**Hand-over after the visit, joint supplier for learning robots**

The customer builds small arm joints for a large toy manufacturer. It needs a digital micro servo with metal gears, because children force the arms by hand and plastic teeth strip. It takes 100,000 a year. Its own customer reopens the price every spring, so it wants 4.50 euros delivered and a design that still leaves us something to save later.

What the arm asks at 6 V:
- 0.245 N m stalled, and 60 degrees in 0.10 s.
- 1.7 kg held at 10 mm radius, for some seconds at a time. The same weight may also push straight down the output's axis.
- 180 degrees of commanded travel. A wrong command must not turn it much further or break it.
- At most 1.5 degrees of free play at the output.
- At most 7.2 W from the supply, which runs from 4.8 to 6 V.

What it fits:
- The frame plate has an opening of 23.5 x 12.5 mm and two M2 screws 28 mm apart, on the opening's long centre line.
- There is room for 22 mm below the plate's upper face and 15 mm above it.
- The customer keeps its horns: 20-tooth micro servo spline, 4.9 mm across, socket 3 mm deep, M2 screw in the centre.
- The lead is 180 mm long with a three-way J-type plug at 2.54 mm. The command is a pulse of 1 to 2 ms every 20 ms.

The complete servo with its lead may weigh 16 g, since each joint carries the next. It works indoors, dry, at 0 to 40 °C. The batch label must be readable with the servo mounted. A failed servo is exchanged whole; nobody will repair one.

Processes and suppliers are ours to choose.

# The design

**What the arm does to the output**

The horn is the worst customer. At stall it pulls sideways with 0.245 N m / 10 mm = 24.5 N, about 4.5 mm above any bearing I can put under it. The weight can push down with 1.7 x 9.81 = 16.7 N. The working torque is 0.167 N m, about two thirds of stall.

Sixty degrees in 0.10 s is 100 rpm. The price points to a plain iron-core brushed motor; a coreless one would be lighter but dearer, and 16 g doesn't demand it. An 8 x 10 x 12 mm can gives 2.2 mN m stalled and 23,000 rpm free at 6 V. Stalled, it draws 1.2 A, which is just the 7.2 W allowed. With a ratio of 204, the motor turns at 20,400 rpm for the required speed. For torque I take off 6 % for lead, bridge and shunt, and count 0.88 for each of four gear stages: 2.2 x 0.94 x 204 x 0.6 = 253 mN m. That is thin cover over 245.

**Getting 204 to 1 into a 12.5 mm opening**

Three stages would need about 5.9 to 1 each. With a 7-tooth pinion and module 0.3, our finest hob, that is a 41-tooth wheel of 12.6 mm, wider than the opening. Four stages of 7:31, 7:31, 9:29 and 9:29 keep the largest wheel at 9.57 mm. All have 38 teeth in the pair, so all run on 5.7 mm centres.

Laid in a row, four such steps put the output 22.8 mm from the motor, before any wheel has its radius. So I fold the train. The first and third gears turn on one fixed pin, and the second turns on the output's own shaft. Motor and output are then only 11.4 mm apart.

The pinions are shifted by +0.55 against undercut and the wheels by -0.55, which keeps the centres. The wheels' teeth are thinned by 0.07 mm in the fast pairs, 0.05 in the third and 0.03 in the last. The generous play sits where it hardly shows: the last pair gives 0.03 / 4.35 = 0.4 degrees at the output, the third 0.2 and the fast two 0.1 together. With play in the bores I estimate 1.2 degrees.

**Teeth that survive a stall**

The last mesh carries 245 / 4.35 = 56 N at the pitch circle, 60 N along the flank normal. On a 2.6 mm face with a relative radius of 0.35 mm, steel on steel sees √(60 x 113,000 / (π x 2.6 x 0.35)) ≈ 1,540 MPa. A brass wheel would lower that only to about 1,270, far beyond what brass bears. The output gear and the three compound gears are therefore case-hardening steel, hardened to 58 HRC, 0.1 mm deep. I list it as 16MnCr5; in moulding, the nickel steel MIM-2700 takes its place. Cutting a small pinion hard against a wheel leaves no room for a hob to run out, so I have each metal injection moulded in one piece with all its teeth. At 100,000 a year the moulds pay, and little is machined afterwards. The motor pinion sees only 2.2 / 1.05 = 2.1 N, so it can be brass, turned and hobbed.

The pin is a bought needle roller, 1 x 13.8 mm, held at both ends. Its free span is 7.2 mm, and 60 N near its upper end gives about 73 N mm, or 740 MPa. Hardened bearing steel takes that.

**Holding the output upright**

A single bearing in the cap can't resist the horn's 24.5 x 4.5 = 110 N mm, so the output needs a second one far below. I continue it downward as a 1.49 mm shaft into a sintered bronze bush in the deck, 12.6 mm below the upper bearing's centre. The upper bearing then sees up to 68 N when horn and gear push the same way. A journal turning straight in the plastic would wear there, so it gets a 5 x 8 x 2 ball bearing.

The shaft can't grow much: the first wheel passes 5.7 - 4.79 = 0.91 mm from its axis. The bush's reaction of up to 34 N, 6.4 mm below the output gear's socket, bends it to about 660 MPa. Hardened 420 stainless steel has roughly twice that. The shaft stays fully round there. A round pilot in the output gear takes the bending, and a knurled D above it carries the angle.

A push on the horn goes through the shaft's end to a collar, and the collar stands on the bush. Neither the compound gears nor the potentiometer feel it. The potentiometer sits directly on the shaft under the deck, so it reads the output itself and not the tooth play.

For wrong commands, a lug on the output gear meets a shoulder in the top cover at 97 degrees each way. The contact is about 2.05 mm² at 4.46 mm radius: 55 N / 2.05 = 27 MPa, which ABS bears.

**The case around it**

From the base up I stack board, motor, deck and gears. The motor and the potentiometer stand side by side below the deck. A 16 mm motor would lift everything above by 4 mm. Even with the mounting tabs right at the top cover's rim, the case would then reach 22.3 mm below the plate, so the 12 mm one stays.

Three ABS mouldings make the case: a middle case with the deck, open both ways, and two covers. A single tall pot would be one mould cheaper, but the axles, motor and potentiometer could not all be pressed into their seats. One mould half forms the seats of bush, pin and motor, because the mesh depends on their spacing. The body is 23 x 12.1 mm with 1.2 mm walls, relieved to about 0.9 beside the motor and the wheels. Tongues locate the pieces, and four bought 1.2 x 21 screws from below clamp all three. Their heads lie in cut-back corners.

The tabs belong to the top cover, 19.7 mm above the base. A PET label lies in a shallow recess on top, where it can be read.

**Board, lead and assembly**

The FR4 board lies under the motor. The motor's tabs and the potentiometer's pins are soldered straight into it, so there are no inner wires except the lead. Four small pips in the bottom cover press the board, and with it the motor, up against the deck. The lead comes with a moulded strain relief that straddles the end wall in a notch. A shunt lets the controller sum the winding's heat and cut the drive back.

Bush, pin and shaft go into the deck from above, then potentiometer and motor from below. The three compound gears drop over the standing axles; chamfered tooth ends help them into mesh. The output gear is pressed onto the shaft against an anvil under its tail, and the teeth are greased. Then come the top cover with its bearing, the board with its lead, the soldering, the bottom cover and the screws. Centring is tested before the label goes on. The pressed output gear traps the train, which suits a servo that is exchanged whole.

**Check against the brief**

- Stall torque 0.245 N m: to be tested. 0.253 by calculation, and it rests on the assumed gear efficiency. At 40 °C the winding has 8 % more resistance and the sum falls to about 0.235, a miss: the motor needs a winding of lower resistance, under the current limit below.
- 0.10 s for 60 degrees: to be tested; it depends on the drag of the greased gears.
- 1.7 kg at 10 mm for some seconds: to be tested for heat and tooth wear. The motor bears only about half of it for good.
- The same weight down the axis: met, 16.7 N on the collar's 4.4 mm² is 3.8 MPa.
- Travel: met, 180 degrees, with stops at 97 each way. They bear the stall; a run into them at full speed is to be tested.
- Free play under 1.5 degrees: to be tested; estimated 1.2.
- 7.2 W: met at 20 °C, 6 V x 1.13 A = 6.8 W at stall, through lead and bridge; missed at 0 °C, where the colder winding draws about 7.3 W. The controller must hold the current below 1.2 A by its shunt. A straight reversal at full speed would draw about 2 A, or 12 W, for a moment. The controller must therefore brake the motor to a standstill through the bridge, which takes no motor current from the supply, and only then drive it the other way, under the same limit; each reversal gets a little slower. Its program, with both, is still to be written.
- Room: met, 19.7 mm below the plate face and 12.8 above.
- Opening and screws: the body fits with 0.5 and 0.4 mm to spare, and the holes are at 28. The strain relief is a miss: it stands 0.5 mm beyond the opening's edge, and the lead, bent down to pass through, adds its own 1.2 mm. A notch in the plate for both would end 11.75 + 0.5 + 1.2 = 13.45 mm from the centre and break into the M2 hole, which begins at 14 - 1 = 13 mm. So the lead must be made to leave the case inside the opening's outline before the case moulds are ordered, which may cost a new board layout. The model doesn't have this change yet: it still shows the strain relief beyond the opening's edge.
- Horn: met, 20 teeth, 3.5 mm standing free, M2 thread.
- Lead, plug and label: met, 180 mm with a three-way J-type plug at 2.54 mm; the label lies 4.3 mm above the plate face.
- Command pulse and supply down to 4.8 V: to be tested, once the controller's program is written.
- Mass 16 g: not shown. About 14 g with the lead is an estimate; the bought parts' listed weights make 4.8 g, and gears, case, screws, shaft, board and lead must still be added.
- Indoors, 0 to 40 °C: to be tested at the warm end; there are no seals, so it must stay dry.
- 4.50 euros: not costed. The brushed motor, moulded gears, brass pinion, bought pin and bush, and the direct soldering without inner wires serve it. Before release, quotes for all parts, assembly and freight must be summed; what is left to save later isn't shown either until then.

The weak spots are the last mesh, with its thin hardened case under high pressure, and the 5.7 mm centres, which plastic has to hold. There is no clutch, so an arm forced by hand beyond the stall torque loads the teeth directly. Friction then helps the motor hold, up to about 2.2 x 0.94 x 204 / 0.6 = 700 mN m, and the pin's 740 MPa become about 2,100, as much as its steel bears, and the shaft's 660 MPa up to about 1,900, which is more than its steel bears. So the controller must let the motor go when the arm is forced off its angle, or the arm needs a slipping clutch; the design has neither yet. Children will do just that, so sample arms must be forced by hand with the motor holding, and the teeth, gear pin and shaft then examined, before the first delivery.

design.py (build123d, millimetres) builds the pieces and their assembly, and ends with product, the parts list, where each made piece names the folder of its shop programs. Its other words: bodies: what moves as one, the first standing still; joins: how the copies of a body hold; joints: a tree, each at 0 in the pose drawn; stops: copies that meet at the end of a range; couples: gears, screws, belts and cables; cables: drawn only; order: each copy with the way it comes from, and how far; show: about six seconds of the product at work; yearly: how many are made in a year; spec: the ratings, loads, sizes and flows of such a product; drives: what moves each axis; tools: tool points with their payload; tolerances: datums, sizes and fits that matter, by piece.

FILE: design.py
"""Digital metal gear micro servo: 0.245 N m and 0.10 s per 60 degrees at 6 V."""

import math

from build123d import *


# Case: three mouldings, each at full size on its parting line
case_l, case_w, corner_r = 23, 12.1, 1.3
bottom_h, middle_h, top_h = 7.5, 10.8, 5.7
edge_r, seam_break = 0.35, 0.1
draft = 0.55
wall, turret_wall, deck_t, floor_t, room_r, floor_r = 1.2, 0.92, 1.1, 1.05, 0.4, 0.25
room_l, room_w = case_l - 2 * wall, case_w - 2 * wall
z_middle, z_top = bottom_h, bottom_h + middle_h
tongue_t, tongue_h, tongue_lead, tongue_play = 0.55, 0.6, 0.2, 0.05
tongue_side, tongue_end, tongue_gap = 16.6, 6.2, 3.8

# Case screws, with their heads in the cut-back lower corners
screw_x, screw_y = 9.95, 4.5
recess, recess_h = 2.8, 1.1
screw_d, screw_l, head_d, head_h = 1.2, 21, 2.3, 1.0
screw_hole, pilot_d, pilot_depth, post_r = 1.3, 0.95, 4.4, 1.5
screw_places = [(sx * screw_x, sy * screw_y) for sx in (-1, 1) for sy in (-1, 1)]

# The three upright axes
centres = 5.7
x_output = -5.4
x_pin = x_output + centres
x_motor = x_pin + centres

# Top cover; heights from its rim
tab_span, tab_w, tab_t, tab_z, tab_r = 32.4, 11.5, 1.9, 1.4, 0.8
mount_pitch, mount_d, mount_slot = 28, 2.3, 1.3  # micro servo mounting: two M2 screws at 28 mm
turret_r, lobe_r, turret_h = 5.95, 3.1, 3.6
cap_r, cap_h, boss_r, boss_h = 4.7, 1.4, 1.45, 1.2
blend_r, spline_hole = 0.25, 5.4
label_x, label_l, label_w, label_r, label_t = 7.5, 4.8, 10, 0.5, 0.1
label_margin = 0.1

# Gear train: 7:31 twice and 9:29 twice make 204:1
module = 0.3
shift, topping, pressure_angle, root_round = 0.55, 0.15, 20, 0.06
fast_pinion, fast_wheel, slow_pinion, slow_wheel = 7, 31, 9, 29
first_wheel_t, second_wheel_t, third_wheel_t, output_t = 1.0, 1.0, 1.7, 2.6
# The wheels' teeth are thinned: most in the fast stages, which take up the case's scatter and hardly show at the output
fast_backlash, third_backlash, output_backlash = 0.07, 0.05, 0.03
gear_gap, tip_room, end_play, lead_in = 0.2, 0.25, 0.05, 0.3
tooth_lead, tooth_lead_h = 0.4, 0.15  # the pinions' tooth ends are chamfered, for the next wheel to drop into mesh
pin_d, pin_l, pin_bore, pin_press, pin_play = 1.0, 13.8, 1.02, 0.01, 0.3
motor_pinion_l, motor_pinion_mouth, motor_press, motor_bore_band = 1.6, 1.3, 0.015, 0.007

# Feedback shaft: its collar stands on a bush in the deck, which takes the output's thrust and is its second bearing
shaft_d, shaft_seat, shaft_bore, shaft_across, shaft_point, shaft_point_r = 1.49, 1.5, 1.51, 1.2, 0.3, 0.15
shaft_collar_d, shaft_collar_h, pot_flat_l, shaft_tail = 2.8, 0.5, 4, 1
key_d, key_across, key_l = 1.3, 1.1, 1.5  # its knurled upper end, with a flat
bush_d, bush_l, bush_press, bush_ledge = 4, 2, 0.04, 0.9  # ISO 2795 bush 1.5 x 4 x 2
output_float = 0.1

# Motor and potentiometer
motor_d, motor_flats, motor_l, motor_shaft_d = 10, 8, 12, 1.0
motor_pinion_bore = motor_shaft_d - motor_press
motor_nose_d, motor_nose_h, motor_tail_d, motor_tail_h = 4, 0.8, 3, 0.9
motor_cap_h, motor_cap_step = 1.5, 0.1
motor_key_y, motor_key_d, motor_key_h = 3.6, 1.0, 0.6
motor_tab_y, motor_tab_w, motor_tab_t, motor_tab_l = 3.1, 0.8, 0.2, 1.3
pot_l, pot_back, pot_front, pot_r, pot_h, pot_pilot_d, pot_pilot_h = 8, 3.6, 4.3, 1.0, 3.2, 2.6, 0.8
pot_rotor_d, pot_rotor_t, pot_hub_d, pot_hub_l, pot_float, pot_grip = 6.2, 0.8, 2.6, 2.2, 0.2, 0.01
pot_pin_y, pot_pin_pitch, pot_pin_w, pot_pin_t, pot_tail_w = 3.3, 1.5, 1.0, 0.3, 0.45

# Their seats and ribs in the middle case
seat_press, pocket_play, rib_t, rib_w, pocket_depth, pot_rib_pitch = 0.04, 0.05, 1.1, 1.05, 5, 4.4
rest_inner_r, rest_r, rest_half_angle, bush_boss_r, pin_boss_r = 2.3, 3.3, 115, 3.1, 1.45

# Control board, its tall parts upward
board_l, board_w, board_t, board_notch = 20.1, 9.2, 0.8, 0.9
board_tail_hole, board_tab_hole, board_pin_hole, board_wire_hole = 3.1, 1.0, 0.75, 0.6
seat_roof, pip_d, pip_h, pip_crush, pip_x, pip_y = 0.9, 0.6, 0.1, 0.04, 8.7, 3.3  # four pips on the cover's seats crush against it
lead_pad_x, lead_pad_pitch = -5.8, 1.9
lead_pads = [(lead_pad_x, k * lead_pad_pitch) for k in (-1, 0, 1)]
sensor_pads = [(x_output + k * pot_pin_pitch, pot_pin_y) for k in (-1, 0, 1)]
motor_pads = [(x_motor, k * motor_tab_y) for k in (-1, 1)]

# Levels above the table
z_board_seat = recess_h + seat_roof
z_board = z_board_seat + pip_h
z_motor = z_board + board_t
z_under_deck = z_motor + motor_l
z_deck = z_under_deck + deck_t
z_first = z_deck + gear_gap
z_second = z_first + first_wheel_t + gear_gap
z_third = z_second + second_wheel_t + gear_gap
z_output = z_third + third_wheel_t + gear_gap
z_pin = 13.2
z_collar = z_deck - output_float - shaft_collar_h
z_bush = z_collar - bush_l
z_pot = z_bush - bush_ledge - pot_h
z_shaft = z_pot - shaft_tail
z_motor_pinion = z_first + first_wheel_t + 2 * tooth_lead_h - motor_pinion_l
first_gear_l = z_third - end_play - z_first
second_gear_l = z_output - 2 * end_play - z_second
third_gear_l = z_output + output_t + tooth_lead_h - z_third

# Output gear; heights from its underside
spline_d, spline_root, spline_teeth, spline_l = 4.9, 4.3, 20, 3.9  # micro servo horn spline, 20 teeth
spline_land, spline_chamfer, z_spline_end = 0.12, 0.35, 32.5
output_h = z_spline_end - z_output
horn_thread, horn_thread_l, horn_drill, horn_drill_l, horn_sink = 2.0, 3.6, 1.6, 4.6, 2.6  # M2 horn screw
bearing_bore, bearing_d, bearing_w, bearing_split, z_bearing = 5, 8, 2, 6.5, 26
journal_d, seat_d, seat_lead, seat_relief, relief_h = 4.99, 7.96, 0.05, 7.1, 0.1  # the plated journal slips into the bearing
hub_d, hub_h = 5.8, z_bearing - output_float - z_output
socket_l, socket_pilot_l, socket_press = 3.8, 2.4, 0.05  # a round pilot takes the shaft's bending, and the knurl bites into the D behind it
shaft_l = z_output + socket_l - z_shaft

# A lug on the output gear meets a shoulder of the turret's wall, 7 degrees past each end of the commanded travel
travel, overtravel = 90, 7
lug_r, lug_half_angle, lug_h = 4.92, 12, hub_h - output_float

# Lead, its strain relief and its plug
core_d, z_lead = 1.2, 6.9
neck_w, neck_h, neck_r, flange, flange_t = 4.8, 2.2, 0.4, 0.6, 0.7
plug_l, plug_w, plug_t, plug_pitch, plug_pin = 14, 7.9, 2.6, 2.54, 0.64  # J-type servo plug for 0.64 square pins at 2.54
plug_at = (-78, -7)
x_end_wall = (wall - case_l) / 2

ON_BASE = (Align.CENTER, Align.CENTER, Align.MIN)


def level(z):
    return Plane.XY.offset(z)


def hanging(z):
    return Plane((0, 0, z), x_dir=(1, 0, 0), z_dir=(0, 0, -1))


def lean(height):
    """How far a drafted wall moves in over a height."""
    return height * math.tan(math.radians(draft))


def polar(r, angle):
    return (r * math.cos(angle), r * math.sin(angle))


def tip_d(teeth, shifted):
    """Outside diameter of a gear; pinions are topped to keep a land."""
    return module * (teeth + 2 + 2 * shifted - (2 * topping if shifted > 0 else 0))


def gear_outline(teeth, shifted, thinned=0.0):
    """Involute spur teeth with rounded roots, one of them on +X."""
    alpha = math.radians(pressure_angle)
    pitch_r = module * teeth / 2
    base_r, root_r, tip_r = pitch_r * math.cos(alpha), pitch_r - module * (1.25 - shifted), tip_d(teeth, shifted) / 2
    thickness = module * (math.pi / 2 + 2 * shifted * math.tan(alpha)) - thinned

    def half(r):
        roll = math.acos(min(base_r / r, 1))
        return thickness / (2 * pitch_r) + math.tan(alpha) - alpha - math.tan(roll) + roll

    radii = (base_r, (2 * base_r + tip_r) / 3, tip_r)
    foot_r, round_angle = math.sqrt(root_r * (root_r + 2 * root_round)), half(base_r) + math.asin(root_round / (root_r + root_round))
    step = 2 * math.pi / teeth
    with BuildLine() as tooth:
        for side in (-1, 1):
            ThreePointArc(*[polar(r, side * half(r)) for r in radii])
            flank = Line(polar(base_r, side * half(base_r)), polar(foot_r, side * half(base_r)))
            TangentArc(flank @ 1, polar(root_r, side * round_angle), tangent=flank % 1)
        ThreePointArc(*[polar(tip_r, side * half(tip_r)) for side in (-1, 0, 1)])
        ThreePointArc(*[polar(root_r, a) for a in (round_angle, step / 2, step - round_angle)])
    with BuildSketch() as outline:
        make_face([edge.rotate(Axis.Z, k * 360 / teeth) for k in range(teeth) for edge in tooth.edges()])
    return outline.sketch


def sector(r, middle, half_angle):
    """A slice of a circle about the origin; angles in degrees."""
    ends = [polar(r, math.radians(middle + side * half_angle)) for side in (-1, 0, 1)]
    with BuildSketch() as shape:
        with BuildLine():
            ThreePointArc(*ends)
            Polyline(ends[-1], (0, 0), ends[0])
        make_face()
    return shape.sketch


def spline_grooves():
    """All that lies outside the serrations of the horn spline, which have draft."""
    step = 2 * math.pi / spline_teeth
    with BuildPart() as outside:
        with Locations((0, 0, output_h - spline_l)):
            Cylinder(spline_d, spline_l, align=ON_BASE)
        for z, less in ((output_h - spline_l, 0), (output_h, lean(spline_l))):
            with BuildSketch(level(z)):
                Polygon(*[polar(d / 2 - less, (k + part) * step + side * spline_land / d)
                          for k in range(spline_teeth) for d, part in ((spline_d, 0), (spline_root, 0.5)) for side in (-1, 1)], align=None)
        loft(ruled=True, mode=Mode.SUBTRACT)
    return outside.part


def flatted(d, across):
    """A round with one flat, on +X."""
    with BuildSketch() as shape:
        Circle(d / 2)
        with Locations((across, 0)):
            Rectangle(d, d, mode=Mode.SUBTRACT)
    return shape.sketch


def corner_blocks(reach, r):
    """Four blocks that reach from outside the corners to so far inside the screws."""
    size = 8
    with BuildSketch() as blocks:
        with GridLocations(2 * (screw_x - reach) + size, 2 * (screw_y - reach) + size, 2, 2):
            RectangleRounded(size, size, r)
    return blocks.sketch


def room(depth, inset=0.0, reach=0.0, floor=True):
    """The inside of a case piece, from its mouth at z = 0 upward; with reach, between four corner posts."""
    with BuildPart() as hollow:
        with BuildSketch():
            RectangleRounded(room_l - 2 * inset, room_w - 2 * inset, room_r)
        extrude(amount=depth, taper=draft)
        if reach:
            root = reach + lean(depth)
            extrude(hanging(depth) * corner_blocks(root, root), amount=depth, taper=draft, mode=Mode.SUBTRACT)
        if floor:
            fillet(hollow.edges().group_by(Axis.Z)[-1], floor_r)
    return hollow.part


def motor_relief(depth):
    """Room for the motor's round sides, from its mouth at z = 0 upward."""
    r = motor_d / 2 + pocket_play
    with BuildPart() as relief:
        Cone(r + lean(depth), r, depth, align=ON_BASE)
        Box(motor_flats, case_w, depth, align=ON_BASE, mode=Mode.INTERSECT)
    return relief.part


def tongues(inset, grow=0.0):
    """The four tongues that locate one case piece in the next; grown, their rebates."""
    with BuildSketch() as strips:
        with GridLocations(0, room_w - 2 * inset + tongue_t - 8 * grow, 1, 2):
            Rectangle(tongue_side + 8 * grow, tongue_t + 10 * grow)
        with GridLocations(room_l - 2 * inset + tongue_t - 8 * grow, 0, 2, 1):
            Rectangle(tongue_t + 10 * grow, tongue_end + 8 * grow)
    return strips.sketch


def tongue_noses(part, inset):
    """The outer top edges of the tongues, which take the lead-in."""
    x, y = room_l / 2 - inset + tongue_t, room_w / 2 - inset + tongue_t
    return part.edges().group_by(Axis.Z)[-1].filter_by(lambda e: abs(abs(e.center().X) - x) < 0.01 or abs(abs(e.center().Y) - y) < 0.01)


def turret_outline(inset=0.0):
    """The turret over the output gear and the lobe over the last pinion."""
    with BuildSketch() as outline:
        with Locations((x_output, 0)):
            Circle(turret_r - inset)
        with Locations((x_pin, 0)):
            Circle(lobe_r - inset)
        fillet(outline.vertices().filter_by(lambda v: abs(v.Y) > 1), 0.4 + inset)
    return outline.sketch


def root_blend(x, r, z):
    """The fillet round the foot of an upright cylinder on a flat of the cover."""
    with BuildPart() as ring:
        with BuildSketch(Plane.XZ):
            with Locations((x + r - 0.1, z)):
                Rectangle(blend_r + 0.1, blend_r, align=Align.MIN)
            with Locations((x + r + blend_r - 0.02, z + blend_r - 0.01)):
                Circle(blend_r, mode=Mode.SUBTRACT)
        revolve(axis=Axis((x, 0, 0), (0, 0, 1)))
    return ring.part


def lead_notch(rim, way):
    """The notch for the strain relief's neck in a case piece's rim, which it enters from above (way 1) or below (-1); its sides flare."""
    floor, flare = rim - way * (way * (bottom_h - z_lead) + neck_h / 2), 0.02
    mouth = rim + way * 2 * tongue_h
    half, wide = neck_w / 2, neck_w / 2 + flare * abs(mouth - floor)
    with BuildPart() as notch:
        with BuildSketch(Plane.YZ.offset(x_end_wall)) as shape:
            Polygon(*[(-half, floor), (half, floor), (wide, mouth), (-wide, mouth)][::way], align=None)
            fillet(shape.vertices().filter_by(lambda v: abs(v.Y - floor) < 0.01), neck_r)
        extrude(amount=wall, both=True)
    return notch.part


well_inset = lean(middle_h)


def make_top_cover():
    z_turret = top_h + turret_h
    seat_low, seat_high = z_bearing - z_top, z_bearing + bearing_w - z_top
    boss_low, pin_high = z_third + third_gear_l + 2 * end_play - z_top, z_pin + pin_l + pin_play - z_top
    drafts = math.degrees(lean(z_bearing - z_output) / lug_r)  # the angle that the drafts of lug and shoulder give away
    wheel_room_r = tip_d(slow_wheel, -shift) / 2 + 2 * tip_room
    with BuildPart() as cover:
        # Skirt and body
        with BuildSketch(hanging(tab_z)):
            RectangleRounded(case_l, case_w, corner_r)
        extrude(amount=tab_z, taper=draft)
        chamfer(cover.edges().group_by(Axis.Z)[0], seam_break)
        with BuildSketch(level(tab_z)):
            RectangleRounded(case_l, case_w, corner_r)
        extrude(amount=top_h - tab_z, taper=draft)
        fillet(cover.edges().group_by(Axis.Z)[-1], edge_r)

        # Mounting tabs with open holes
        with BuildPart() as tabs:
            with BuildSketch(level(tab_z)):
                RectangleRounded(tab_span, tab_w, tab_r)
            extrude(amount=tab_t, taper=draft)
            with BuildSketch(level(tab_z)):
                with GridLocations(mount_pitch, 0, 2, 1):
                    Circle(mount_d / 2)
                with GridLocations(tab_span, 0, 2, 1):
                    Rectangle(tab_span - mount_pitch, mount_slot)
            extrude(amount=tab_t, mode=Mode.SUBTRACT)
            fillet(tabs.edges().filter_by(lambda e: abs(abs(e.center().Y) - mount_slot / 2) < 0.01 and abs(e.center().Z - tab_z - tab_t / 2) < 0.01), 0.35)
            fillet(tabs.edges().group_by(Axis.Z)[-1], 0.2)

        # Turret and lobe, bearing cap and pin boss
        with BuildPart() as turret:
            extrude(level(top_h - 2 * edge_r) * turret_outline(), amount=turret_h + 2 * edge_r, taper=draft)
            fillet(turret.edges().group_by(Axis.Z)[-1], blend_r)
        for x, r, h in ((x_output, cap_r, cap_h), (x_pin, boss_r, boss_h)):
            with BuildPart() as cap:
                with Locations((x, 0, z_turret)):
                    Cone(r, r - lean(h), h, align=ON_BASE)
                fillet(cap.edges().group_by(Axis.Z)[-1], blend_r)
            add(root_blend(x, r, z_turret))
        with BuildPart():
            add([root_blend(x_output, turret_r, top_h), root_blend(x_pin, lobe_r, top_h)])
            Box(case_l - 2 * edge_r - 0.2, case_w - 2 * edge_r - 0.2, 2 * top_h, align=ON_BASE, mode=Mode.INTERSECT)

        # Recess for the label
        with BuildSketch(level(top_h)):
            with Locations((label_x, 0)):
                RectangleRounded(label_l + 2 * label_margin, label_w + 2 * label_margin, label_r + label_margin)
        extrude(amount=-label_t, mode=Mode.SUBTRACT)

        # Gear room and rebates; the walls are relieved round the wheels
        add(room(top_h - wall, 0, post_r), mode=Mode.SUBTRACT)
        extrude(tongues(well_inset, tongue_play), amount=tongue_h + 0.1, mode=Mode.SUBTRACT)
        extrude(turret_outline(turret_wall - lean(top_h - wall)), amount=seat_low, taper=draft, mode=Mode.SUBTRACT)
        with Locations((x_pin, 0, 0)):
            Cone(wheel_room_r + lean(top_h - wall), wheel_room_r, top_h - wall, align=ON_BASE, mode=Mode.SUBTRACT)

        # The stop shoulder thickens the turret's wall on the lobe's side, and braces the boss that holds the gear pin and keeps the third gear down
        with BuildSketch(hanging(seat_low)):
            with Locations((x_output, 0)):
                add(sector(turret_r - turret_wall / 2, 0, 180 - travel - overtravel - lug_half_angle + drafts))
                Circle(seat_d / 2 + seat_lead, mode=Mode.SUBTRACT)
        extrude(amount=seat_low - boss_low, taper=draft)
        with Locations((x_pin, 0, boss_low)):
            Cone(pin_boss_r, pin_boss_r + lean(seat_low - boss_low), seat_low - boss_low, align=ON_BASE)

        # Bearing seat, whose shoulder touches the outer ring only
        with BuildSketch(Plane.XZ):
            with Locations((x_output, 0)):
                Polygon((0, seat_low), (seat_d / 2 + seat_lead, seat_low), (seat_d / 2, seat_low + 0.3), (seat_d / 2, seat_high), (seat_relief / 2, seat_high),
                        (seat_relief / 2, seat_high + relief_h), (spline_hole / 2, seat_high + relief_h), (spline_hole / 2, z_turret + cap_h), (0, z_turret + cap_h), align=None)
        revolve(axis=Axis((x_output, 0, 0), (0, 0, 1)), mode=Mode.SUBTRACT)

        # Pin hole and screw pilots, each with a lead-in
        with Locations((x_pin, 0, boss_low)):
            Cylinder(pin_d / 2 + 0.01, pin_high - boss_low, align=ON_BASE, mode=Mode.SUBTRACT)
            Cone(pin_d / 2 + 0.2, pin_d / 2, lead_in, align=ON_BASE, mode=Mode.SUBTRACT)
        with Locations(screw_places):
            Cone(pilot_d / 2, pilot_d / 2 - lean(pilot_depth), pilot_depth, align=ON_BASE, mode=Mode.SUBTRACT)
            Cone(screw_hole / 2, pilot_d / 2 - 0.05, 0.4, align=ON_BASE, mode=Mode.SUBTRACT)
    return cover.part


def make_middle_case():
    deck, under = z_deck - z_middle, z_under_deck - z_middle
    with BuildPart() as case:
        with BuildSketch():
            RectangleRounded(case_l, case_w, corner_r)
        extrude(amount=middle_h, taper=draft)

        # Tongues above, rebates below, the gear well and the motor room
        extrude(level(middle_h) * tongues(well_inset), amount=tongue_h)
        chamfer(tongue_noses(case, well_inset), tongue_lead)
        add(hanging(middle_h) * room(middle_h - deck, well_inset), mode=Mode.SUBTRACT)
        add(room(under), mode=Mode.SUBTRACT)
        extrude(tongues(0, tongue_play), amount=tongue_h + 0.1, mode=Mode.SUBTRACT)

        # The walls are relieved round the motor and the first two wheels, and the tongues leave gaps there
        add(Pos(x_motor, 0, 0) * motor_relief(under), mode=Mode.SUBTRACT)
        for x in (x_pin, x_output):
            with Locations((x, 0, deck)):
                Cylinder(tip_d(fast_wheel, -shift) / 2 + tip_room, middle_h - deck, align=ON_BASE, mode=Mode.SUBTRACT)
            with Locations((x, 0, middle_h)):
                Box(tongue_gap, case_w, tongue_h, align=ON_BASE, mode=Mode.SUBTRACT)
                Box(case_w, tongue_gap, tongue_h, align=ON_BASE, mode=Mode.SUBTRACT)

        # A partition and two ribs guide the motor's flats, and a peg lets it seat one way round only
        with BuildPart() as motor_ribs:
            with BuildSketch(hanging(under)):
                with Locations((x_motor - motor_flats / 2 - pocket_play - rib_t / 2, 0)):
                    Rectangle(rib_t, room_w + wall / 2)
                with Locations((x_motor + motor_flats / 2 + pocket_play + rib_t / 2, 0)):
                    with GridLocations(0, motor_flats / 2, 1, 2):
                        Rectangle(rib_t, rib_w)
            extrude(amount=pocket_depth, taper=draft)
            chamfer(motor_ribs.edges().group_by(Axis.Z)[0].filter_by(Axis.Y), lead_in)
        with Locations((x_motor, motor_key_y, under - motor_key_h)):
            Cone(motor_key_d / 2 - 0.1, motor_key_d / 2, motor_key_h, align=ON_BASE)

        # Two deep and two shallow ribs take the potentiometer, likewise one way round
        with BuildPart() as pot_ribs:
            with BuildSketch(level(under)):
                for face, side in ((-pot_back, -1), (pot_front, 1)):
                    depth = room_w / 2 + wall / 2 - abs(face)
                    with Locations((x_output, face + side * depth / 2)):
                        with GridLocations(pot_rib_pitch, 0, 2, 1):
                            Rectangle(rib_w, depth)
            extrude(amount=-pocket_depth, taper=draft)
            chamfer(pot_ribs.edges().group_by(Axis.Z)[0].filter_by(Axis.X), lead_in)

        # Bosses for the gear pin and the bush, and the rest that carries the second gear's own weight, cut back for the first
        for x, r, low in ((x_pin, pin_boss_r, z_pin - wall), (x_output, bush_boss_r, z_bush - bush_ledge)):
            with Locations((x, 0, low - z_middle)):
                Cone(r - 0.05, r, z_under_deck - low, align=ON_BASE)
        with Locations((x_pin, 0, deck)):
            Cylinder(pin_boss_r, gear_gap - end_play, align=ON_BASE)
        with BuildSketch(level(deck)):
            with Locations((x_output, 0)):
                add(sector(rest_r, 180, rest_half_angle))
                Circle(rest_inner_r, mode=Mode.SUBTRACT)
        extrude(amount=z_second - end_play - z_deck)

        # Seats for the bush and the gear pin from above, and for the two pilots from below, each with a lead-in
        for x, d, low, high in ((x_output, bush_d - bush_press, z_bush, z_deck), (x_pin, pin_d - pin_press, z_pin, z_first - end_play)):
            with Locations((x, 0, low - z_middle)):
                Cylinder(d / 2, high - low, align=ON_BASE, mode=Mode.SUBTRACT)
            with Locations((x, 0, high - lead_in - z_middle)):
                Cone(d / 2, d / 2 + 0.2, lead_in, align=ON_BASE, mode=Mode.SUBTRACT)
        for x, d, low in ((x_output, pot_pilot_d, z_bush - bush_ledge), (x_motor, motor_nose_d, z_under_deck)):
            with Locations((x, 0, low - z_middle)):
                Cylinder((d - seat_press) / 2, deck_t, align=ON_BASE, mode=Mode.SUBTRACT)
                Cone(d / 2 + 0.15, (d - seat_press) / 2, lead_in, align=ON_BASE, mode=Mode.SUBTRACT)
        add(lead_notch(0, -1), mode=Mode.SUBTRACT)

        # The screws run in grooves up the room's corners, and through the deck
        with Locations(screw_places):
            Cone(screw_hole / 2 + lean(deck), screw_hole / 2, deck, align=ON_BASE, mode=Mode.SUBTRACT)
            with Locations((0, 0, deck)):
                Cone(screw_hole / 2, screw_hole / 2 + lean(middle_h - deck), middle_h - deck, align=ON_BASE, mode=Mode.SUBTRACT)
    return case.part


def make_bottom_cover():
    recess_reach = recess - (case_l / 2 - screw_x)
    with BuildPart() as cover:
        with BuildSketch(hanging(bottom_h)):
            RectangleRounded(case_l, case_w, corner_r)
        extrude(amount=bottom_h, taper=draft)
        fillet(cover.edges().group_by(Axis.Z)[0], edge_r)
        chamfer(cover.edges().group_by(Axis.Z)[-1], seam_break)

        # The corners are cut back for the screw heads
        extrude(corner_blocks(recess_reach, recess_reach), amount=recess_h, mode=Mode.SUBTRACT)

        # Tongues, the room, and four seats whose pips press the board, and with it motor and potentiometer, up against the deck
        extrude(level(bottom_h) * tongues(0), amount=tongue_h)
        chamfer(tongue_noses(cover, 0), tongue_lead)
        add(hanging(bottom_h) * room(bottom_h - z_board_seat, floor=False), mode=Mode.SUBTRACT)
        add(hanging(z_board_seat) * room(z_board_seat - floor_t, lean(bottom_h - z_board_seat), recess_reach + wall), mode=Mode.SUBTRACT)
        add(Pos(x_motor, 0, 0) * (hanging(bottom_h + tongue_h) * motor_relief(bottom_h + tongue_h - z_motor + gear_gap)), mode=Mode.SUBTRACT)

        with Locations((0, 0, z_board_seat)):
            with GridLocations(2 * pip_x, 2 * pip_y, 2, 2):
                Cone(pip_d / 2, pip_d / 4, pip_h + pip_crush, align=ON_BASE)

        # The lead's notch and the screw holes
        add(lead_notch(bottom_h, 1), mode=Mode.SUBTRACT)
        with Locations([(x, y, recess_h) for x, y in screw_places]):
            Cone(screw_hole / 2, screw_hole / 2 + lean(bottom_h - recess_h), bottom_h - recess_h, align=ON_BASE, mode=Mode.SUBTRACT)
    return cover.part


def make_label():
    with BuildPart() as label:
        with BuildSketch():
            RectangleRounded(label_l, label_w, label_r)
        extrude(amount=label_t)
    return label.part


def output_gear(stock=0.0, thread=horn_thread):
    """Teeth, stop lug, socket and spline come from the mould, with stock on the journal and in the socket, and the horn's hole at its core size."""
    journal_r, z_spline = journal_d / 2, output_h - spline_l
    with BuildPart() as gear:
        extrude(gear_outline(slow_wheel, -shift, output_backlash), amount=output_t)
        with BuildSketch(Plane.XZ):
            Polygon((0, output_t), (hub_d / 2 + lead_in, output_t), (hub_d / 2 + lean(hub_h), output_t + lead_in), (hub_d / 2, hub_h), (journal_r + 1.5 * stock, hub_h),
                    (journal_r + stock, z_spline), (journal_r, z_spline + stock), (journal_r, output_h - spline_chamfer), (journal_r - spline_chamfer, output_h), (0, output_h), align=None)
        revolve(axis=Axis.Z)
        add(spline_grooves(), mode=Mode.SUBTRACT)

        # The stop lug stands on teeth that never come into mesh
        extrude(sector(lug_r, 180, lug_half_angle), amount=lug_h, taper=draft)

        # Thread for the horn screw
        with Locations((0, 0, output_h)):
            CounterSinkHole(thread / 2, horn_sink / 2, horn_thread_l, counter_sink_angle=90)
            Hole(horn_drill / 2, horn_drill_l)

        # The socket: a lead-in, a round pilot, then the D, whose floor stands on the shaft's end
        Cone(shaft_seat / 2 + lead_in, 0, shaft_seat / 2 + lead_in, align=ON_BASE, mode=Mode.SUBTRACT)
        Cylinder((shaft_seat - stock) / 2, socket_pilot_l, align=ON_BASE, mode=Mode.SUBTRACT)
        extrude(flatted(key_d - socket_press, key_across - socket_press), amount=socket_l, mode=Mode.SUBTRACT)
    return gear.part


def make_output_gear():
    return output_gear()


def pinion(teeth, length):
    """A pinion's teeth, chamfered at their upper end."""
    r = tip_d(teeth, shift) / 2
    with BuildPart() as gear:
        extrude(gear_outline(teeth, shift), amount=length)
        with BuildSketch(Plane.XZ):
            Polygon((r - tooth_lead, length), (r + tooth_lead, length - 2 * tooth_lead_h), (r + tooth_lead, length), align=None)
        revolve(axis=Axis.Z, mode=Mode.SUBTRACT)
    return gear.part


def cluster(wheel_teeth, wheel_t, backlash, pinion_teeth, length, bore):
    """Wheel and pinion in one piece; the bore's lead-in is below, where its axle enters."""
    with BuildPart() as gear:
        extrude(gear_outline(wheel_teeth, -shift, backlash), amount=wheel_t)
        add(pinion(pinion_teeth, length))
        Cylinder(bore / 2, length, align=ON_BASE, mode=Mode.SUBTRACT)
        Cone(bore / 2 + lead_in, bore / 2, lead_in, align=ON_BASE, mode=Mode.SUBTRACT)
    return gear.part


def make_first_gear(bore=pin_bore):
    return cluster(fast_wheel, first_wheel_t, fast_backlash, fast_pinion, first_gear_l, bore)


def make_second_gear(bore=shaft_bore):
    return cluster(fast_wheel, second_wheel_t, fast_backlash, slow_pinion, second_gear_l, bore)


def make_third_gear(bore=pin_bore):
    return cluster(slow_wheel, third_wheel_t, third_backlash, slow_pinion, third_gear_l, bore)


def make_motor_pinion():
    with BuildPart() as gear:
        add(pinion(fast_pinion, motor_pinion_l))
        Cylinder(motor_pinion_bore / 2, motor_pinion_l, align=ON_BASE, mode=Mode.SUBTRACT)
        Cone(motor_pinion_mouth / 2, 0, motor_pinion_mouth / 2, align=ON_BASE, mode=Mode.SUBTRACT)
    return gear.part


def make_feedback_shaft():
    """Plain and round from the collar into the output gear, where it bends most; the two flats face the same way."""
    z_key = shaft_l - key_l
    with BuildPart() as shaft:
        Cylinder(shaft_d / 2, z_key, align=ON_BASE)
        with Locations((0, 0, z_key)):
            Cylinder(key_d / 2, key_l, align=ON_BASE)
        for end in (0, -1):
            chamfer(shaft.edges().filter_by(GeomType.CIRCLE).sort_by(Axis.Z)[end], shaft_point, shaft_point_r,
                    reference=shaft.faces().filter_by(GeomType.CYLINDER).sort_by(Axis.Z)[end])
        with Locations((0, 0, z_collar - z_shaft)):
            Cylinder(shaft_collar_d / 2, shaft_collar_h, align=ON_BASE)
        for d, across, z, length in ((shaft_d, shaft_across, 0, pot_flat_l), (key_d, key_across, z_key, key_l)):
            with Locations((across, 0, z)):
                Box(d, d, length, align=ON_BASE, mode=Mode.SUBTRACT)
    return shaft.part


def make_control_board():
    with BuildPart() as board:
        with BuildSketch():
            Rectangle(board_l, board_w)
            add(corner_blocks(board_notch, board_notch), mode=Mode.SUBTRACT)
            for places, d in (([(x_motor, 0)], board_tail_hole), (motor_pads, board_tab_hole), (sensor_pads, board_pin_hole), (lead_pads, board_wire_hole)):
                with Locations(places):
                    Circle(d / 2, mode=Mode.SUBTRACT)
        extrude(amount=board_t)
    return board.part


# Bought parts


def ring(outside, inside, height, broken=None):
    """A plain ring; the edges of the diameter named as broken are chamfered."""
    with BuildPart() as part:
        with BuildSketch():
            Circle(outside / 2)
            Circle(inside / 2, mode=Mode.SUBTRACT)
        extrude(amount=height)
        if broken:
            chamfer(part.edges().filter_by(GeomType.CIRCLE).filter_by(lambda e: abs(2 * e.radius - broken) < 0.01), 0.15)
    return part.part


def make_bearing_outer_ring():
    return ring(bearing_d, bearing_split + 0.04, bearing_w, bearing_d)


def make_bearing_inner_ring():
    return ring(bearing_split, bearing_bore, bearing_w, bearing_bore)


def make_shaft_bush():
    return ring(bush_d, shaft_seat, bush_l, bush_d)


def make_gear_pin():
    with BuildPart() as pin:
        Cylinder(pin_d / 2, pin_l, align=ON_BASE)
        chamfer(pin.edges().filter_by(GeomType.CIRCLE), 0.1)
    return pin.part


def make_case_screw():
    with BuildPart() as screw:
        with BuildSketch(Plane.XZ):
            Polygon((0, -screw_l), (0.1, -screw_l), (screw_d / 2, 0.8 * screw_d - screw_l), (screw_d / 2, 0), (head_d / 2, 0),
                    (head_d / 2, 0.55), (0.75, head_h), (0, head_h), align=None)
        revolve(axis=Axis.Z)
        with BuildSketch(level(head_h)):
            Rectangle(1.2, 0.3)
            Rectangle(0.3, 1.2)
        extrude(amount=-0.6, mode=Mode.SUBTRACT)
    return screw.part


def make_motor():
    """The board lies on the plastic end cap; the can's front has one locating hole."""
    with BuildPart() as motor:
        for z, height, step in ((0, motor_cap_h, motor_cap_step), (motor_cap_h, motor_l - motor_cap_h, 0)):
            with BuildSketch(level(z)):
                Circle(motor_d / 2 - step)
                Rectangle(motor_flats - 2 * step, motor_d + 1, mode=Mode.INTERSECT)
            extrude(amount=height)
        fillet(motor.edges().group_by(Axis.Z)[-1], 0.4)
        with Locations((0, 0, motor_l)):
            Cylinder(motor_nose_d / 2, motor_nose_h, align=ON_BASE)
        with Locations((0, motor_key_y, motor_l)):
            Hole((motor_key_d + pocket_play) / 2, motor_key_h + gear_gap)
        with Locations((0, 0, -motor_tail_h)):
            Cylinder(motor_tail_d / 2, motor_tail_h, align=ON_BASE)
        with Locations([(0, y, -motor_tab_l) for _, y in motor_pads]):
            Box(motor_tab_w, motor_tab_t, motor_tab_l, align=ON_BASE)
        Cylinder(motor_shaft_d / 2 + 0.02, motor_l + motor_nose_h, align=ON_BASE, mode=Mode.SUBTRACT)
        with Locations((0, 0, motor_cap_h)):
            Cylinder(3.1, motor_l - 2.5, align=ON_BASE, mode=Mode.SUBTRACT)
    return motor.part


def make_motor_rotor():
    with BuildPart() as rotor:
        with Locations((0, 0, end_play)):
            Cylinder(motor_shaft_d / 2, z_motor_pinion + motor_pinion_l - z_motor - end_play, align=ON_BASE)
        with Locations((0, 0, motor_cap_h + end_play)):
            Cylinder(1.1, motor_l - 2.5 - 2 * end_play, align=ON_BASE)
        with BuildSketch(level(4)):
            Circle(2.95)
            with PolarLocations(2.6, 3):
                Rectangle(2, 0.7, mode=Mode.SUBTRACT)
        extrude(amount=6)
    return rotor.part


def make_potentiometer():
    """Its three stiff pins stand on the board by their shoulders. The housing clears the shaft, and the rotor floats in it."""
    stand = z_pot - z_motor
    with BuildPart() as pot:
        with BuildSketch():
            with Locations((0, (pot_front - pot_back) / 2)):
                RectangleRounded(pot_l, pot_front + pot_back, pot_r)
        extrude(amount=pot_h)
        with Locations((0, 0, pot_h)):
            Cylinder(pot_pilot_d / 2, pot_pilot_h, align=ON_BASE)
        with Locations([(x - x_output, y, -stand) for x, y in sensor_pads]):
            Box(pot_pin_w, pot_pin_t, stand, align=ON_BASE)
            with Locations((0, 0, -motor_tab_l)):
                Box(pot_tail_w, pot_pin_t, motor_tab_l, align=ON_BASE)
        Cylinder(shaft_d / 2 + pot_float, pot_h + pot_pilot_h, align=ON_BASE, mode=Mode.SUBTRACT)
        Cylinder(pot_hub_d / 2 + end_play, pot_hub_l + 2 * pot_float, align=ON_BASE, mode=Mode.SUBTRACT)
        with Locations((0, 0, pot_float + pot_hub_l / 2)):
            Cylinder(pot_rotor_d / 2 + pot_float, pot_rotor_t + 2 * pot_float, mode=Mode.SUBTRACT)
    return pot.part


def make_potentiometer_rotor():
    """It comes at mid travel, where its wiper's friction keeps it; the D hole has a lead-in."""
    with BuildPart() as rotor:
        Cylinder(pot_hub_d / 2, pot_hub_l, align=ON_BASE)
        with Locations((0, 0, pot_hub_l / 2)):
            Cylinder(pot_rotor_d / 2, pot_rotor_t)
        extrude(flatted(shaft_d - pot_grip, shaft_across - pot_grip), amount=pot_hub_l, mode=Mode.SUBTRACT)
        with Locations((0, 0, pot_hub_l - 2 * lead_in)):
            Cone(shaft_d / 2 - lead_in - pot_float / 2, shaft_d / 2 + lead_in, 2 * lead_in, align=ON_BASE, mode=Mode.SUBTRACT)
    return rotor.part


def make_strain_relief():
    """Moulded onto the lead, which runs along X; its two flanges straddle the case's end wall."""
    neck_l = wall + 2 * pocket_play
    with BuildPart() as relief:
        with BuildSketch(Plane.YZ):
            RectangleRounded(neck_w, neck_h, neck_r)
        extrude(amount=neck_l / 2, both=True)
        for side in (-1, 1):
            with BuildPart() as plate:
                with BuildSketch(Plane.YZ.offset(side * neck_l / 2)):
                    RectangleRounded(neck_w + 2 * flange, neck_h + 2 * flange, neck_r + flange)
                extrude(amount=side * flange_t)
                chamfer(plate.faces().sort_by(Axis.X)[0 if side > 0 else -1].edges(), lead_in)
        with BuildSketch(Plane.YZ):
            SlotOverall(3 * core_d, core_d)
        extrude(amount=neck_l / 2 + flange_t, both=True, mode=Mode.SUBTRACT)
    return relief.part


def make_plug():
    """The wires enter at x = 0; the key lies on the signal side."""
    with BuildPart() as plug:
        Box(plug_l, plug_w, plug_t, align=(Align.MIN, Align.CENTER, Align.MIN))
        chamfer(plug.edges().filter_by(Axis.X).group_by(Axis.Z)[-1], 0.3)
        with Locations((plug_l, plug_w / 2, 0)):
            Box(0.7 * plug_l, 1.0, 0.8, align=(Align.MAX, Align.MIN, Align.MIN))
        for k in (-1, 0, 1):
            with Locations((plug_l, k * plug_pitch, plug_t / 2)):
                Box(12, plug_pin + 0.3, plug_pin + 0.3, mode=Mode.SUBTRACT)
            with Locations((0.45 * plug_l, k * plug_pitch, plug_t)):
                Box(3, 1.5, 0.8, mode=Mode.SUBTRACT)
    return plug.part


def lead_core(k):
    """One core of the ribbon, from its pad through the strain relief to the plug; k counts across it."""
    lying = core_d / 2
    way = [((x_end_wall + wall, 0, z_lead), (-1, 0, 0)), ((x_end_wall - wall, 0, z_lead), (-1, 0, 0)),
           ((-26, 1.3, 5.5), (-1, 0.14, -0.16)), ((-38, 3.2, 3.5), (-1, 0.2, -0.15)), ((-52, 6.4, 1.7), (-1, 0.24, -0.1)),
           ((-66, 9.6, 0.8), (-1, 0.2, -0.03)), ((-84, 11.5, lying), (-1, 0, 0)), ((-102, -8, lying), (0, -1, 0)), ((-102, -27, lying), (0, -1, 0)),
           ((-90, -39, lying), (1, 0, 0)), ((plug_at[0], -27, lying), (0, 1, 0)), ((plug_at[0], -17, lying), (0, 1, 0))]
    through = [["case", [lead_pad_x, k * lead_pad_pitch, z_motor], [0, 0, 1]]]
    for (x, y, z), (dx, dy, dz) in way:
        across = k * core_d / math.hypot(dx, dy)
        through.append(["case", [x + dy * across, y - dx * across, z], [dx, dy, dz]])
    return through + [["case", [plug_at[0] + k * plug_pitch, plug_at[1], plug_t / 2], [0, 1, 0]]]


if __name__ == "__main__":
    case_screw = make_case_screw()
    assembly = Compound(children=[
        Location((0, 0, z_middle)) * make_middle_case(),  # Middle case-1
        Location((0, 0, z_top)) * make_top_cover(),  # Top cover-1
        Location((0, 0, 0)) * make_bottom_cover(),  # Bottom cover-1
        Location((label_x, 0, z_top + top_h - label_t)) * make_label(),  # Label-1
        *[Location((x, y, recess_h), (180, 0, 0)) * case_screw for x, y in screw_places],  # Case screw
        Location((x_motor, 0, z_motor)) * make_motor(),  # Motor-1
        Location((x_motor, 0, z_motor)) * make_motor_rotor(),  # Motor rotor-1
        Location((x_motor, 0, z_motor_pinion)) * make_motor_pinion(),  # Motor pinion-1
        Location((x_pin, 0, z_pin)) * make_gear_pin(),  # Gear pin-1
        Location((x_pin, 0, z_first)) * make_first_gear(),  # First gear-1
        Location((x_output, 0, z_second)) * make_second_gear(),  # Second gear-1
        Location((x_pin, 0, z_third)) * make_third_gear(),  # Third gear-1
        Location((x_output, 0, z_output)) * make_output_gear(),  # Output gear-1
        Location((x_output, 0, z_bearing)) * make_bearing_inner_ring(),  # Bearing inner ring-1
        Location((x_output, 0, z_bearing)) * make_bearing_outer_ring(),  # Bearing outer ring-1
        Location((x_output, 0, z_bush)) * make_shaft_bush(),  # Shaft bush-1
        Location((x_output, 0, z_shaft)) * make_feedback_shaft(),  # Feedback shaft-1
        Location((x_output, 0, z_pot)) * make_potentiometer(),  # Potentiometer-1
        Location((x_output, 0, z_pot + pot_float)) * make_potentiometer_rotor(),  # Potentiometer rotor-1
        Location((0, 0, z_board)) * make_control_board(),  # Control board-1
        Location((x_end_wall, 0, z_lead)) * make_strain_relief(),  # Strain relief-1
        Location((*plug_at, 0), (0, 0, 90)) * make_plug(),  # Plug-1
    ])

UP, DOWN = [0, 0, 1], [0, 0, -1]
stall_torque, payload, horn_r = 0.245, 1.7, 10
motor_unit = "brushed DC motor 8 x 10 x 12, 6 V, 23000 rpm, 2.2 mN m and 1.2 A stalled"
pot_unit = "servo potentiometer 8 mm, 5 kohm linear, hollow shaft, long board pins"
bearing_unit = "ball bearing MR85 5 x 8 x 2, open"
gear_steel = "case-hardening steel 16MnCr5"

product = {
    "name": "Digital metal gear micro servo",
    "yearly": 100000,
    "pieces": {
        "Top cover": {"folder": "top_cover", "material": "ABS", "finish": "black plastic"},
        "Middle case": {"folder": "middle_case", "material": "ABS", "finish": "black plastic"},
        "Bottom cover": {"folder": "bottom_cover", "material": "ABS", "finish": "black plastic"},
        "Label": {"folder": "label", "material": "PET", "finish": "black plastic"},
        "Output gear": {"folder": "output_gear", "material": gear_steel, "finish": "nickel"},
        "Third gear": {"folder": "third_gear", "material": gear_steel, "finish": "steel"},
        "Second gear": {"folder": "second_gear", "material": gear_steel, "finish": "steel"},
        "First gear": {"folder": "first_gear", "material": gear_steel, "finish": "steel"},
        "Motor pinion": {"folder": "motor_pinion", "material": "brass C360", "finish": "brass"},
        "Feedback shaft": {"folder": "feedback_shaft", "material": "stainless steel 420", "finish": "stainless steel"},
        "Control board": {"folder": "control_board", "material": "FR4", "finish": "green plastic"},
        "Case screw": {"bought": f"TAPPING {screw_d}x{screw_l}", "finish": "nickel"},
        "Gear pin": {"bought": "needle roller DIN 5402 1 x 13.8", "material": "bearing steel 100Cr6", "finish": "steel", "grams": 0.09},
        "Shaft bush": {"bought": "oil-filled sintered bronze bush ISO 2795 1.5 x 4 x 2", "material": "sintered bronze", "finish": "bronze", "grams": 0.14},
        "Bearing inner ring": {"bought": bearing_unit, "material": "bearing steel 100Cr6", "finish": "steel", "grams": 0.12},
        "Bearing outer ring": {"bought": bearing_unit, "material": "bearing steel 100Cr6", "finish": "steel", "grams": 0.16},
        "Motor": {"bought": motor_unit, "finish": "zinc steel", "grams": 2.3},
        "Motor rotor": {"bought": motor_unit, "finish": "copper", "grams": 0.9},
        "Potentiometer": {"bought": pot_unit, "finish": "#6cc24a plastic", "grams": 0.5},
        "Potentiometer rotor": {"bought": pot_unit, "finish": "black plastic", "grams": 0.05},
        "Strain relief": {"bought": "strain relief, moulded on the 3-core servo lead as it is sold", "material": "PVC", "finish": "black rubber", "grams": 0.04},
        "Plug": {"bought": "3-way J-type servo plug, 2.54 mm, 3 A, crimped on a 180 mm lead", "material": "PA6", "finish": "black plastic", "grams": 0.5},
    },
    "bodies": {
        "case": ["Middle case-1"],
        "output": ["Output gear-1", "Bearing inner ring-1", "Feedback shaft-1", "Potentiometer rotor-1"],
        "third gear": ["Third gear-1"],
        "second gear": ["Second gear-1"],
        "first gear": ["First gear-1"],
        "rotor": ["Motor rotor-1", "Motor pinion-1"],
    },
    "joins": [
        ["Label-1", "Top cover-1", "glue"],
        ["Motor-1", "Middle case-1", "press"],  # by its nose; the bottom cover and the board then clamp it against the deck
        ["Potentiometer-1", "Middle case-1", "press"],  # by its pilot; its pins then stand on the clamped board
        ["Control board-1", "Motor-1", "solder"],
        ["Control board-1", "Potentiometer-1", "solder"],
        ["Gear pin-1", "Middle case-1", "press"],  # light; the pin is also captive between two blind holes
        ["Shaft bush-1", "Middle case-1", "press"],  # down onto its ledge
        ["Bearing outer ring-1", "Top cover-1", "press"],  # light; the seat's shoulder and the output gear also trap it
        ["Feedback shaft-1", "Output gear-1", "press"],
        ["Potentiometer rotor-1", "Feedback shaft-1", "press"],  # the rotor floats twice as far as the output can, so it takes no thrust
        ["Motor pinion-1", "Motor rotor-1", "press"],
    ],
    "joints": [
        {"name": "output", "type": "hinge", "on": "case", "moves": "output", "at": [x_output, 0, z_bearing + bearing_w / 2], "axis": UP, "range": [-travel, travel]},
        {"name": "third gear", "type": "hinge", "on": "case", "moves": "third gear", "at": [x_pin, 0, z_third + third_gear_l / 2], "axis": UP},
        # The second gear runs on the output's feedback shaft; its turn is counted from the case
        {"name": "second gear", "type": "hinge", "on": "case", "moves": "second gear", "at": [x_output, 0, z_second + second_gear_l / 2], "axis": UP},
        {"name": "first gear", "type": "hinge", "on": "case", "moves": "first gear", "at": [x_pin, 0, z_first + first_gear_l / 2], "axis": UP},
        {"name": "rotor", "type": "hinge", "on": "case", "moves": "rotor", "at": [x_motor, 0, z_under_deck], "axis": UP},
    ],
    "stops": [{"joint": "output", "at": side * (travel + overtravel), "between": ["Output gear-1", "Top cover-1"]} for side in (-1, 1)],
    "couples": [
        {"follows": "third gear", "drive": "output", "ratio": -slow_wheel / slow_pinion, "between": ["Third gear-1", "Output gear-1"]},
        {"follows": "second gear", "drive": "third gear", "ratio": -slow_wheel / slow_pinion, "between": ["Second gear-1", "Third gear-1"]},
        {"follows": "first gear", "drive": "second gear", "ratio": -fast_wheel / fast_pinion, "between": ["First gear-1", "Second gear-1"]},
        {"follows": "rotor", "drive": "first gear", "ratio": -fast_wheel / fast_pinion, "between": ["Motor pinion-1", "First gear-1"]},
    ],
    # Peak: 2.2 mN m, less 6 % in lead, bridge and shunt, x 204 x 0.6. Speed: the gears' drag slows the motor to 20400 rpm.
    # Rated is the highest working load, two thirds of stall, for some seconds at a time as in all such servos; the motor bears half of it for good
    "drives": [{"joint": "output", "by": ["Motor-1", "Motor rotor-1"], "rated": 0.165, "peak": stall_torque, "speed": 600, "brake": False}],
    # The payload acts at 10 mm radius on the user's horn
    "tools": [{"on": "Output gear-1", "at": [x_output + horn_r, 0, z_spline_end], "payload_kg": payload}],
    # Supply rail: 4.8 to 6 V from the host through the red and black cores (28 AWG), 0.2 A running and 1.1 A stalled.
    # Logic rail: 3.3 V, 5 mA, from the regulator U2 to the controller U1 and the potentiometer.
    # Motor: bridge of the MOSFETs Q1 to Q4 (2.5 A; 2.1 A flow in a reversal at full speed) to the motor's two tabs, which are soldered into the board.
    #   It drives, brakes or coasts; the level shifters Q5 and Q6 interlock it, so that no state of its two lines shorts the supply.
    # Motor current: the shunt R6 in the bridge's return, to the controller's converter, which sums the winding's heat from it and cuts the drive back.
    # Potentiometer: three pins soldered into the board, for 3.3 V, ground and the wiper, which goes to the controller's converter.
    # Command: a pulse on the white core, through 10 kilohms to the controller.
    # The controller's program, with each unit's neutral, is loaded through the test lands and is left out here
    # It has no brake, fan or stop button: the host cuts the supply.
    "cables": [{"d": core_d, "finish": finish, "through": lead_core(k)} for k, finish in ((-1, "white plastic"), (0, "#d01838 plastic"), (1, "black plastic"))],
    "order": [
        {"group": "motor", "steps": [{"put": ["Motor-1", "Motor rotor-1"]}, {"put": ["Motor pinion-1"], "from": UP, "travel": 4}]},
        {"group": "cover", "steps": [{"put": ["Top cover-1"]}, {"put": ["Bearing inner ring-1", "Bearing outer ring-1"], "from": DOWN, "travel": 12}]},
        {"put": ["Middle case-1"]},
        {"put": ["Shaft bush-1"], "from": UP, "travel": 8},
        {"put": ["Gear pin-1"], "from": UP, "travel": 10},
        {"put": ["Feedback shaft-1"], "from": UP, "travel": 14},
        # One gripper holds the shaft at neutral by its upper flat; the lower flat shows through the potentiometer's open hub
        {"put": ["Potentiometer-1", "Potentiometer rotor-1"], "from": DOWN, "travel": 14},
        {"put": ["@motor"], "from": DOWN, "travel": 16},
        # Both axles stand before any gear comes
        {"put": ["First gear-1"], "from": UP, "travel": 14},
        {"put": ["Second gear-1"], "from": UP, "travel": 14},
        {"put": ["Third gear-1"], "from": UP, "travel": 12},
        # The shaft's tail stands out of the potentiometer: an anvil with a D hole keeps it at neutral and takes the press
        {"put": ["Output gear-1"], "from": UP, "travel": 10},
        {"put": ["@cover"], "from": UP, "travel": 18},
        # The board comes with its lead soldered on, slides over five stiff pins, and is soldered from the open side
        {"put": ["Control board-1", "Strain relief-1"], "from": DOWN, "travel": 8},
        {"put": ["Plug-1"], "from": UP, "travel": 10},  # it comes crimped on the lead
        {"put": ["Bottom cover-1"], "from": DOWN, "travel": 10},
        {"put": [f"Case screw-{k}" for k in range(1, 5)], "from": DOWN, "travel": 25},
        {"put": ["Label-1"], "from": UP, "travel": 12},
    ],
    # The pinion's bore is broached to a close band, so that it grips the thinnest motor shaft
    "tolerances": {"Motor pinion": {"features": [{"at": [0, 0, motor_pinion_l / 2], "size": [0, motor_bore_band]}]}},
    "show": [
        {"move": {"output": travel}, "seconds": 1.2},
        {"move": {"output": -travel}, "seconds": 2.2},
        {"move": {"output": travel / 2}, "seconds": 1.6},
        {"move": {"output": 0}, "seconds": 1},
    ],
    "spec": {"grams": 14, "volts": 6, "watts": 7.2,
             "loads": [{"joint": "output", "newton_metres": stall_torque},
                       {"on": "Output gear-1", "newtons": 1000 * stall_torque / horn_r, "way": [0, 1, 0], "at": [x_output, 0, z_spline_end - 1]},
                       {"on": "Output gear-1", "newtons": round(9.81 * payload, 1), "way": DOWN, "at": [x_output, 0, z_spline_end]}],
             "mates": [["Output gear-1", "M2"], ["Top cover-1", f"holes {mount_pitch}"]]},
}
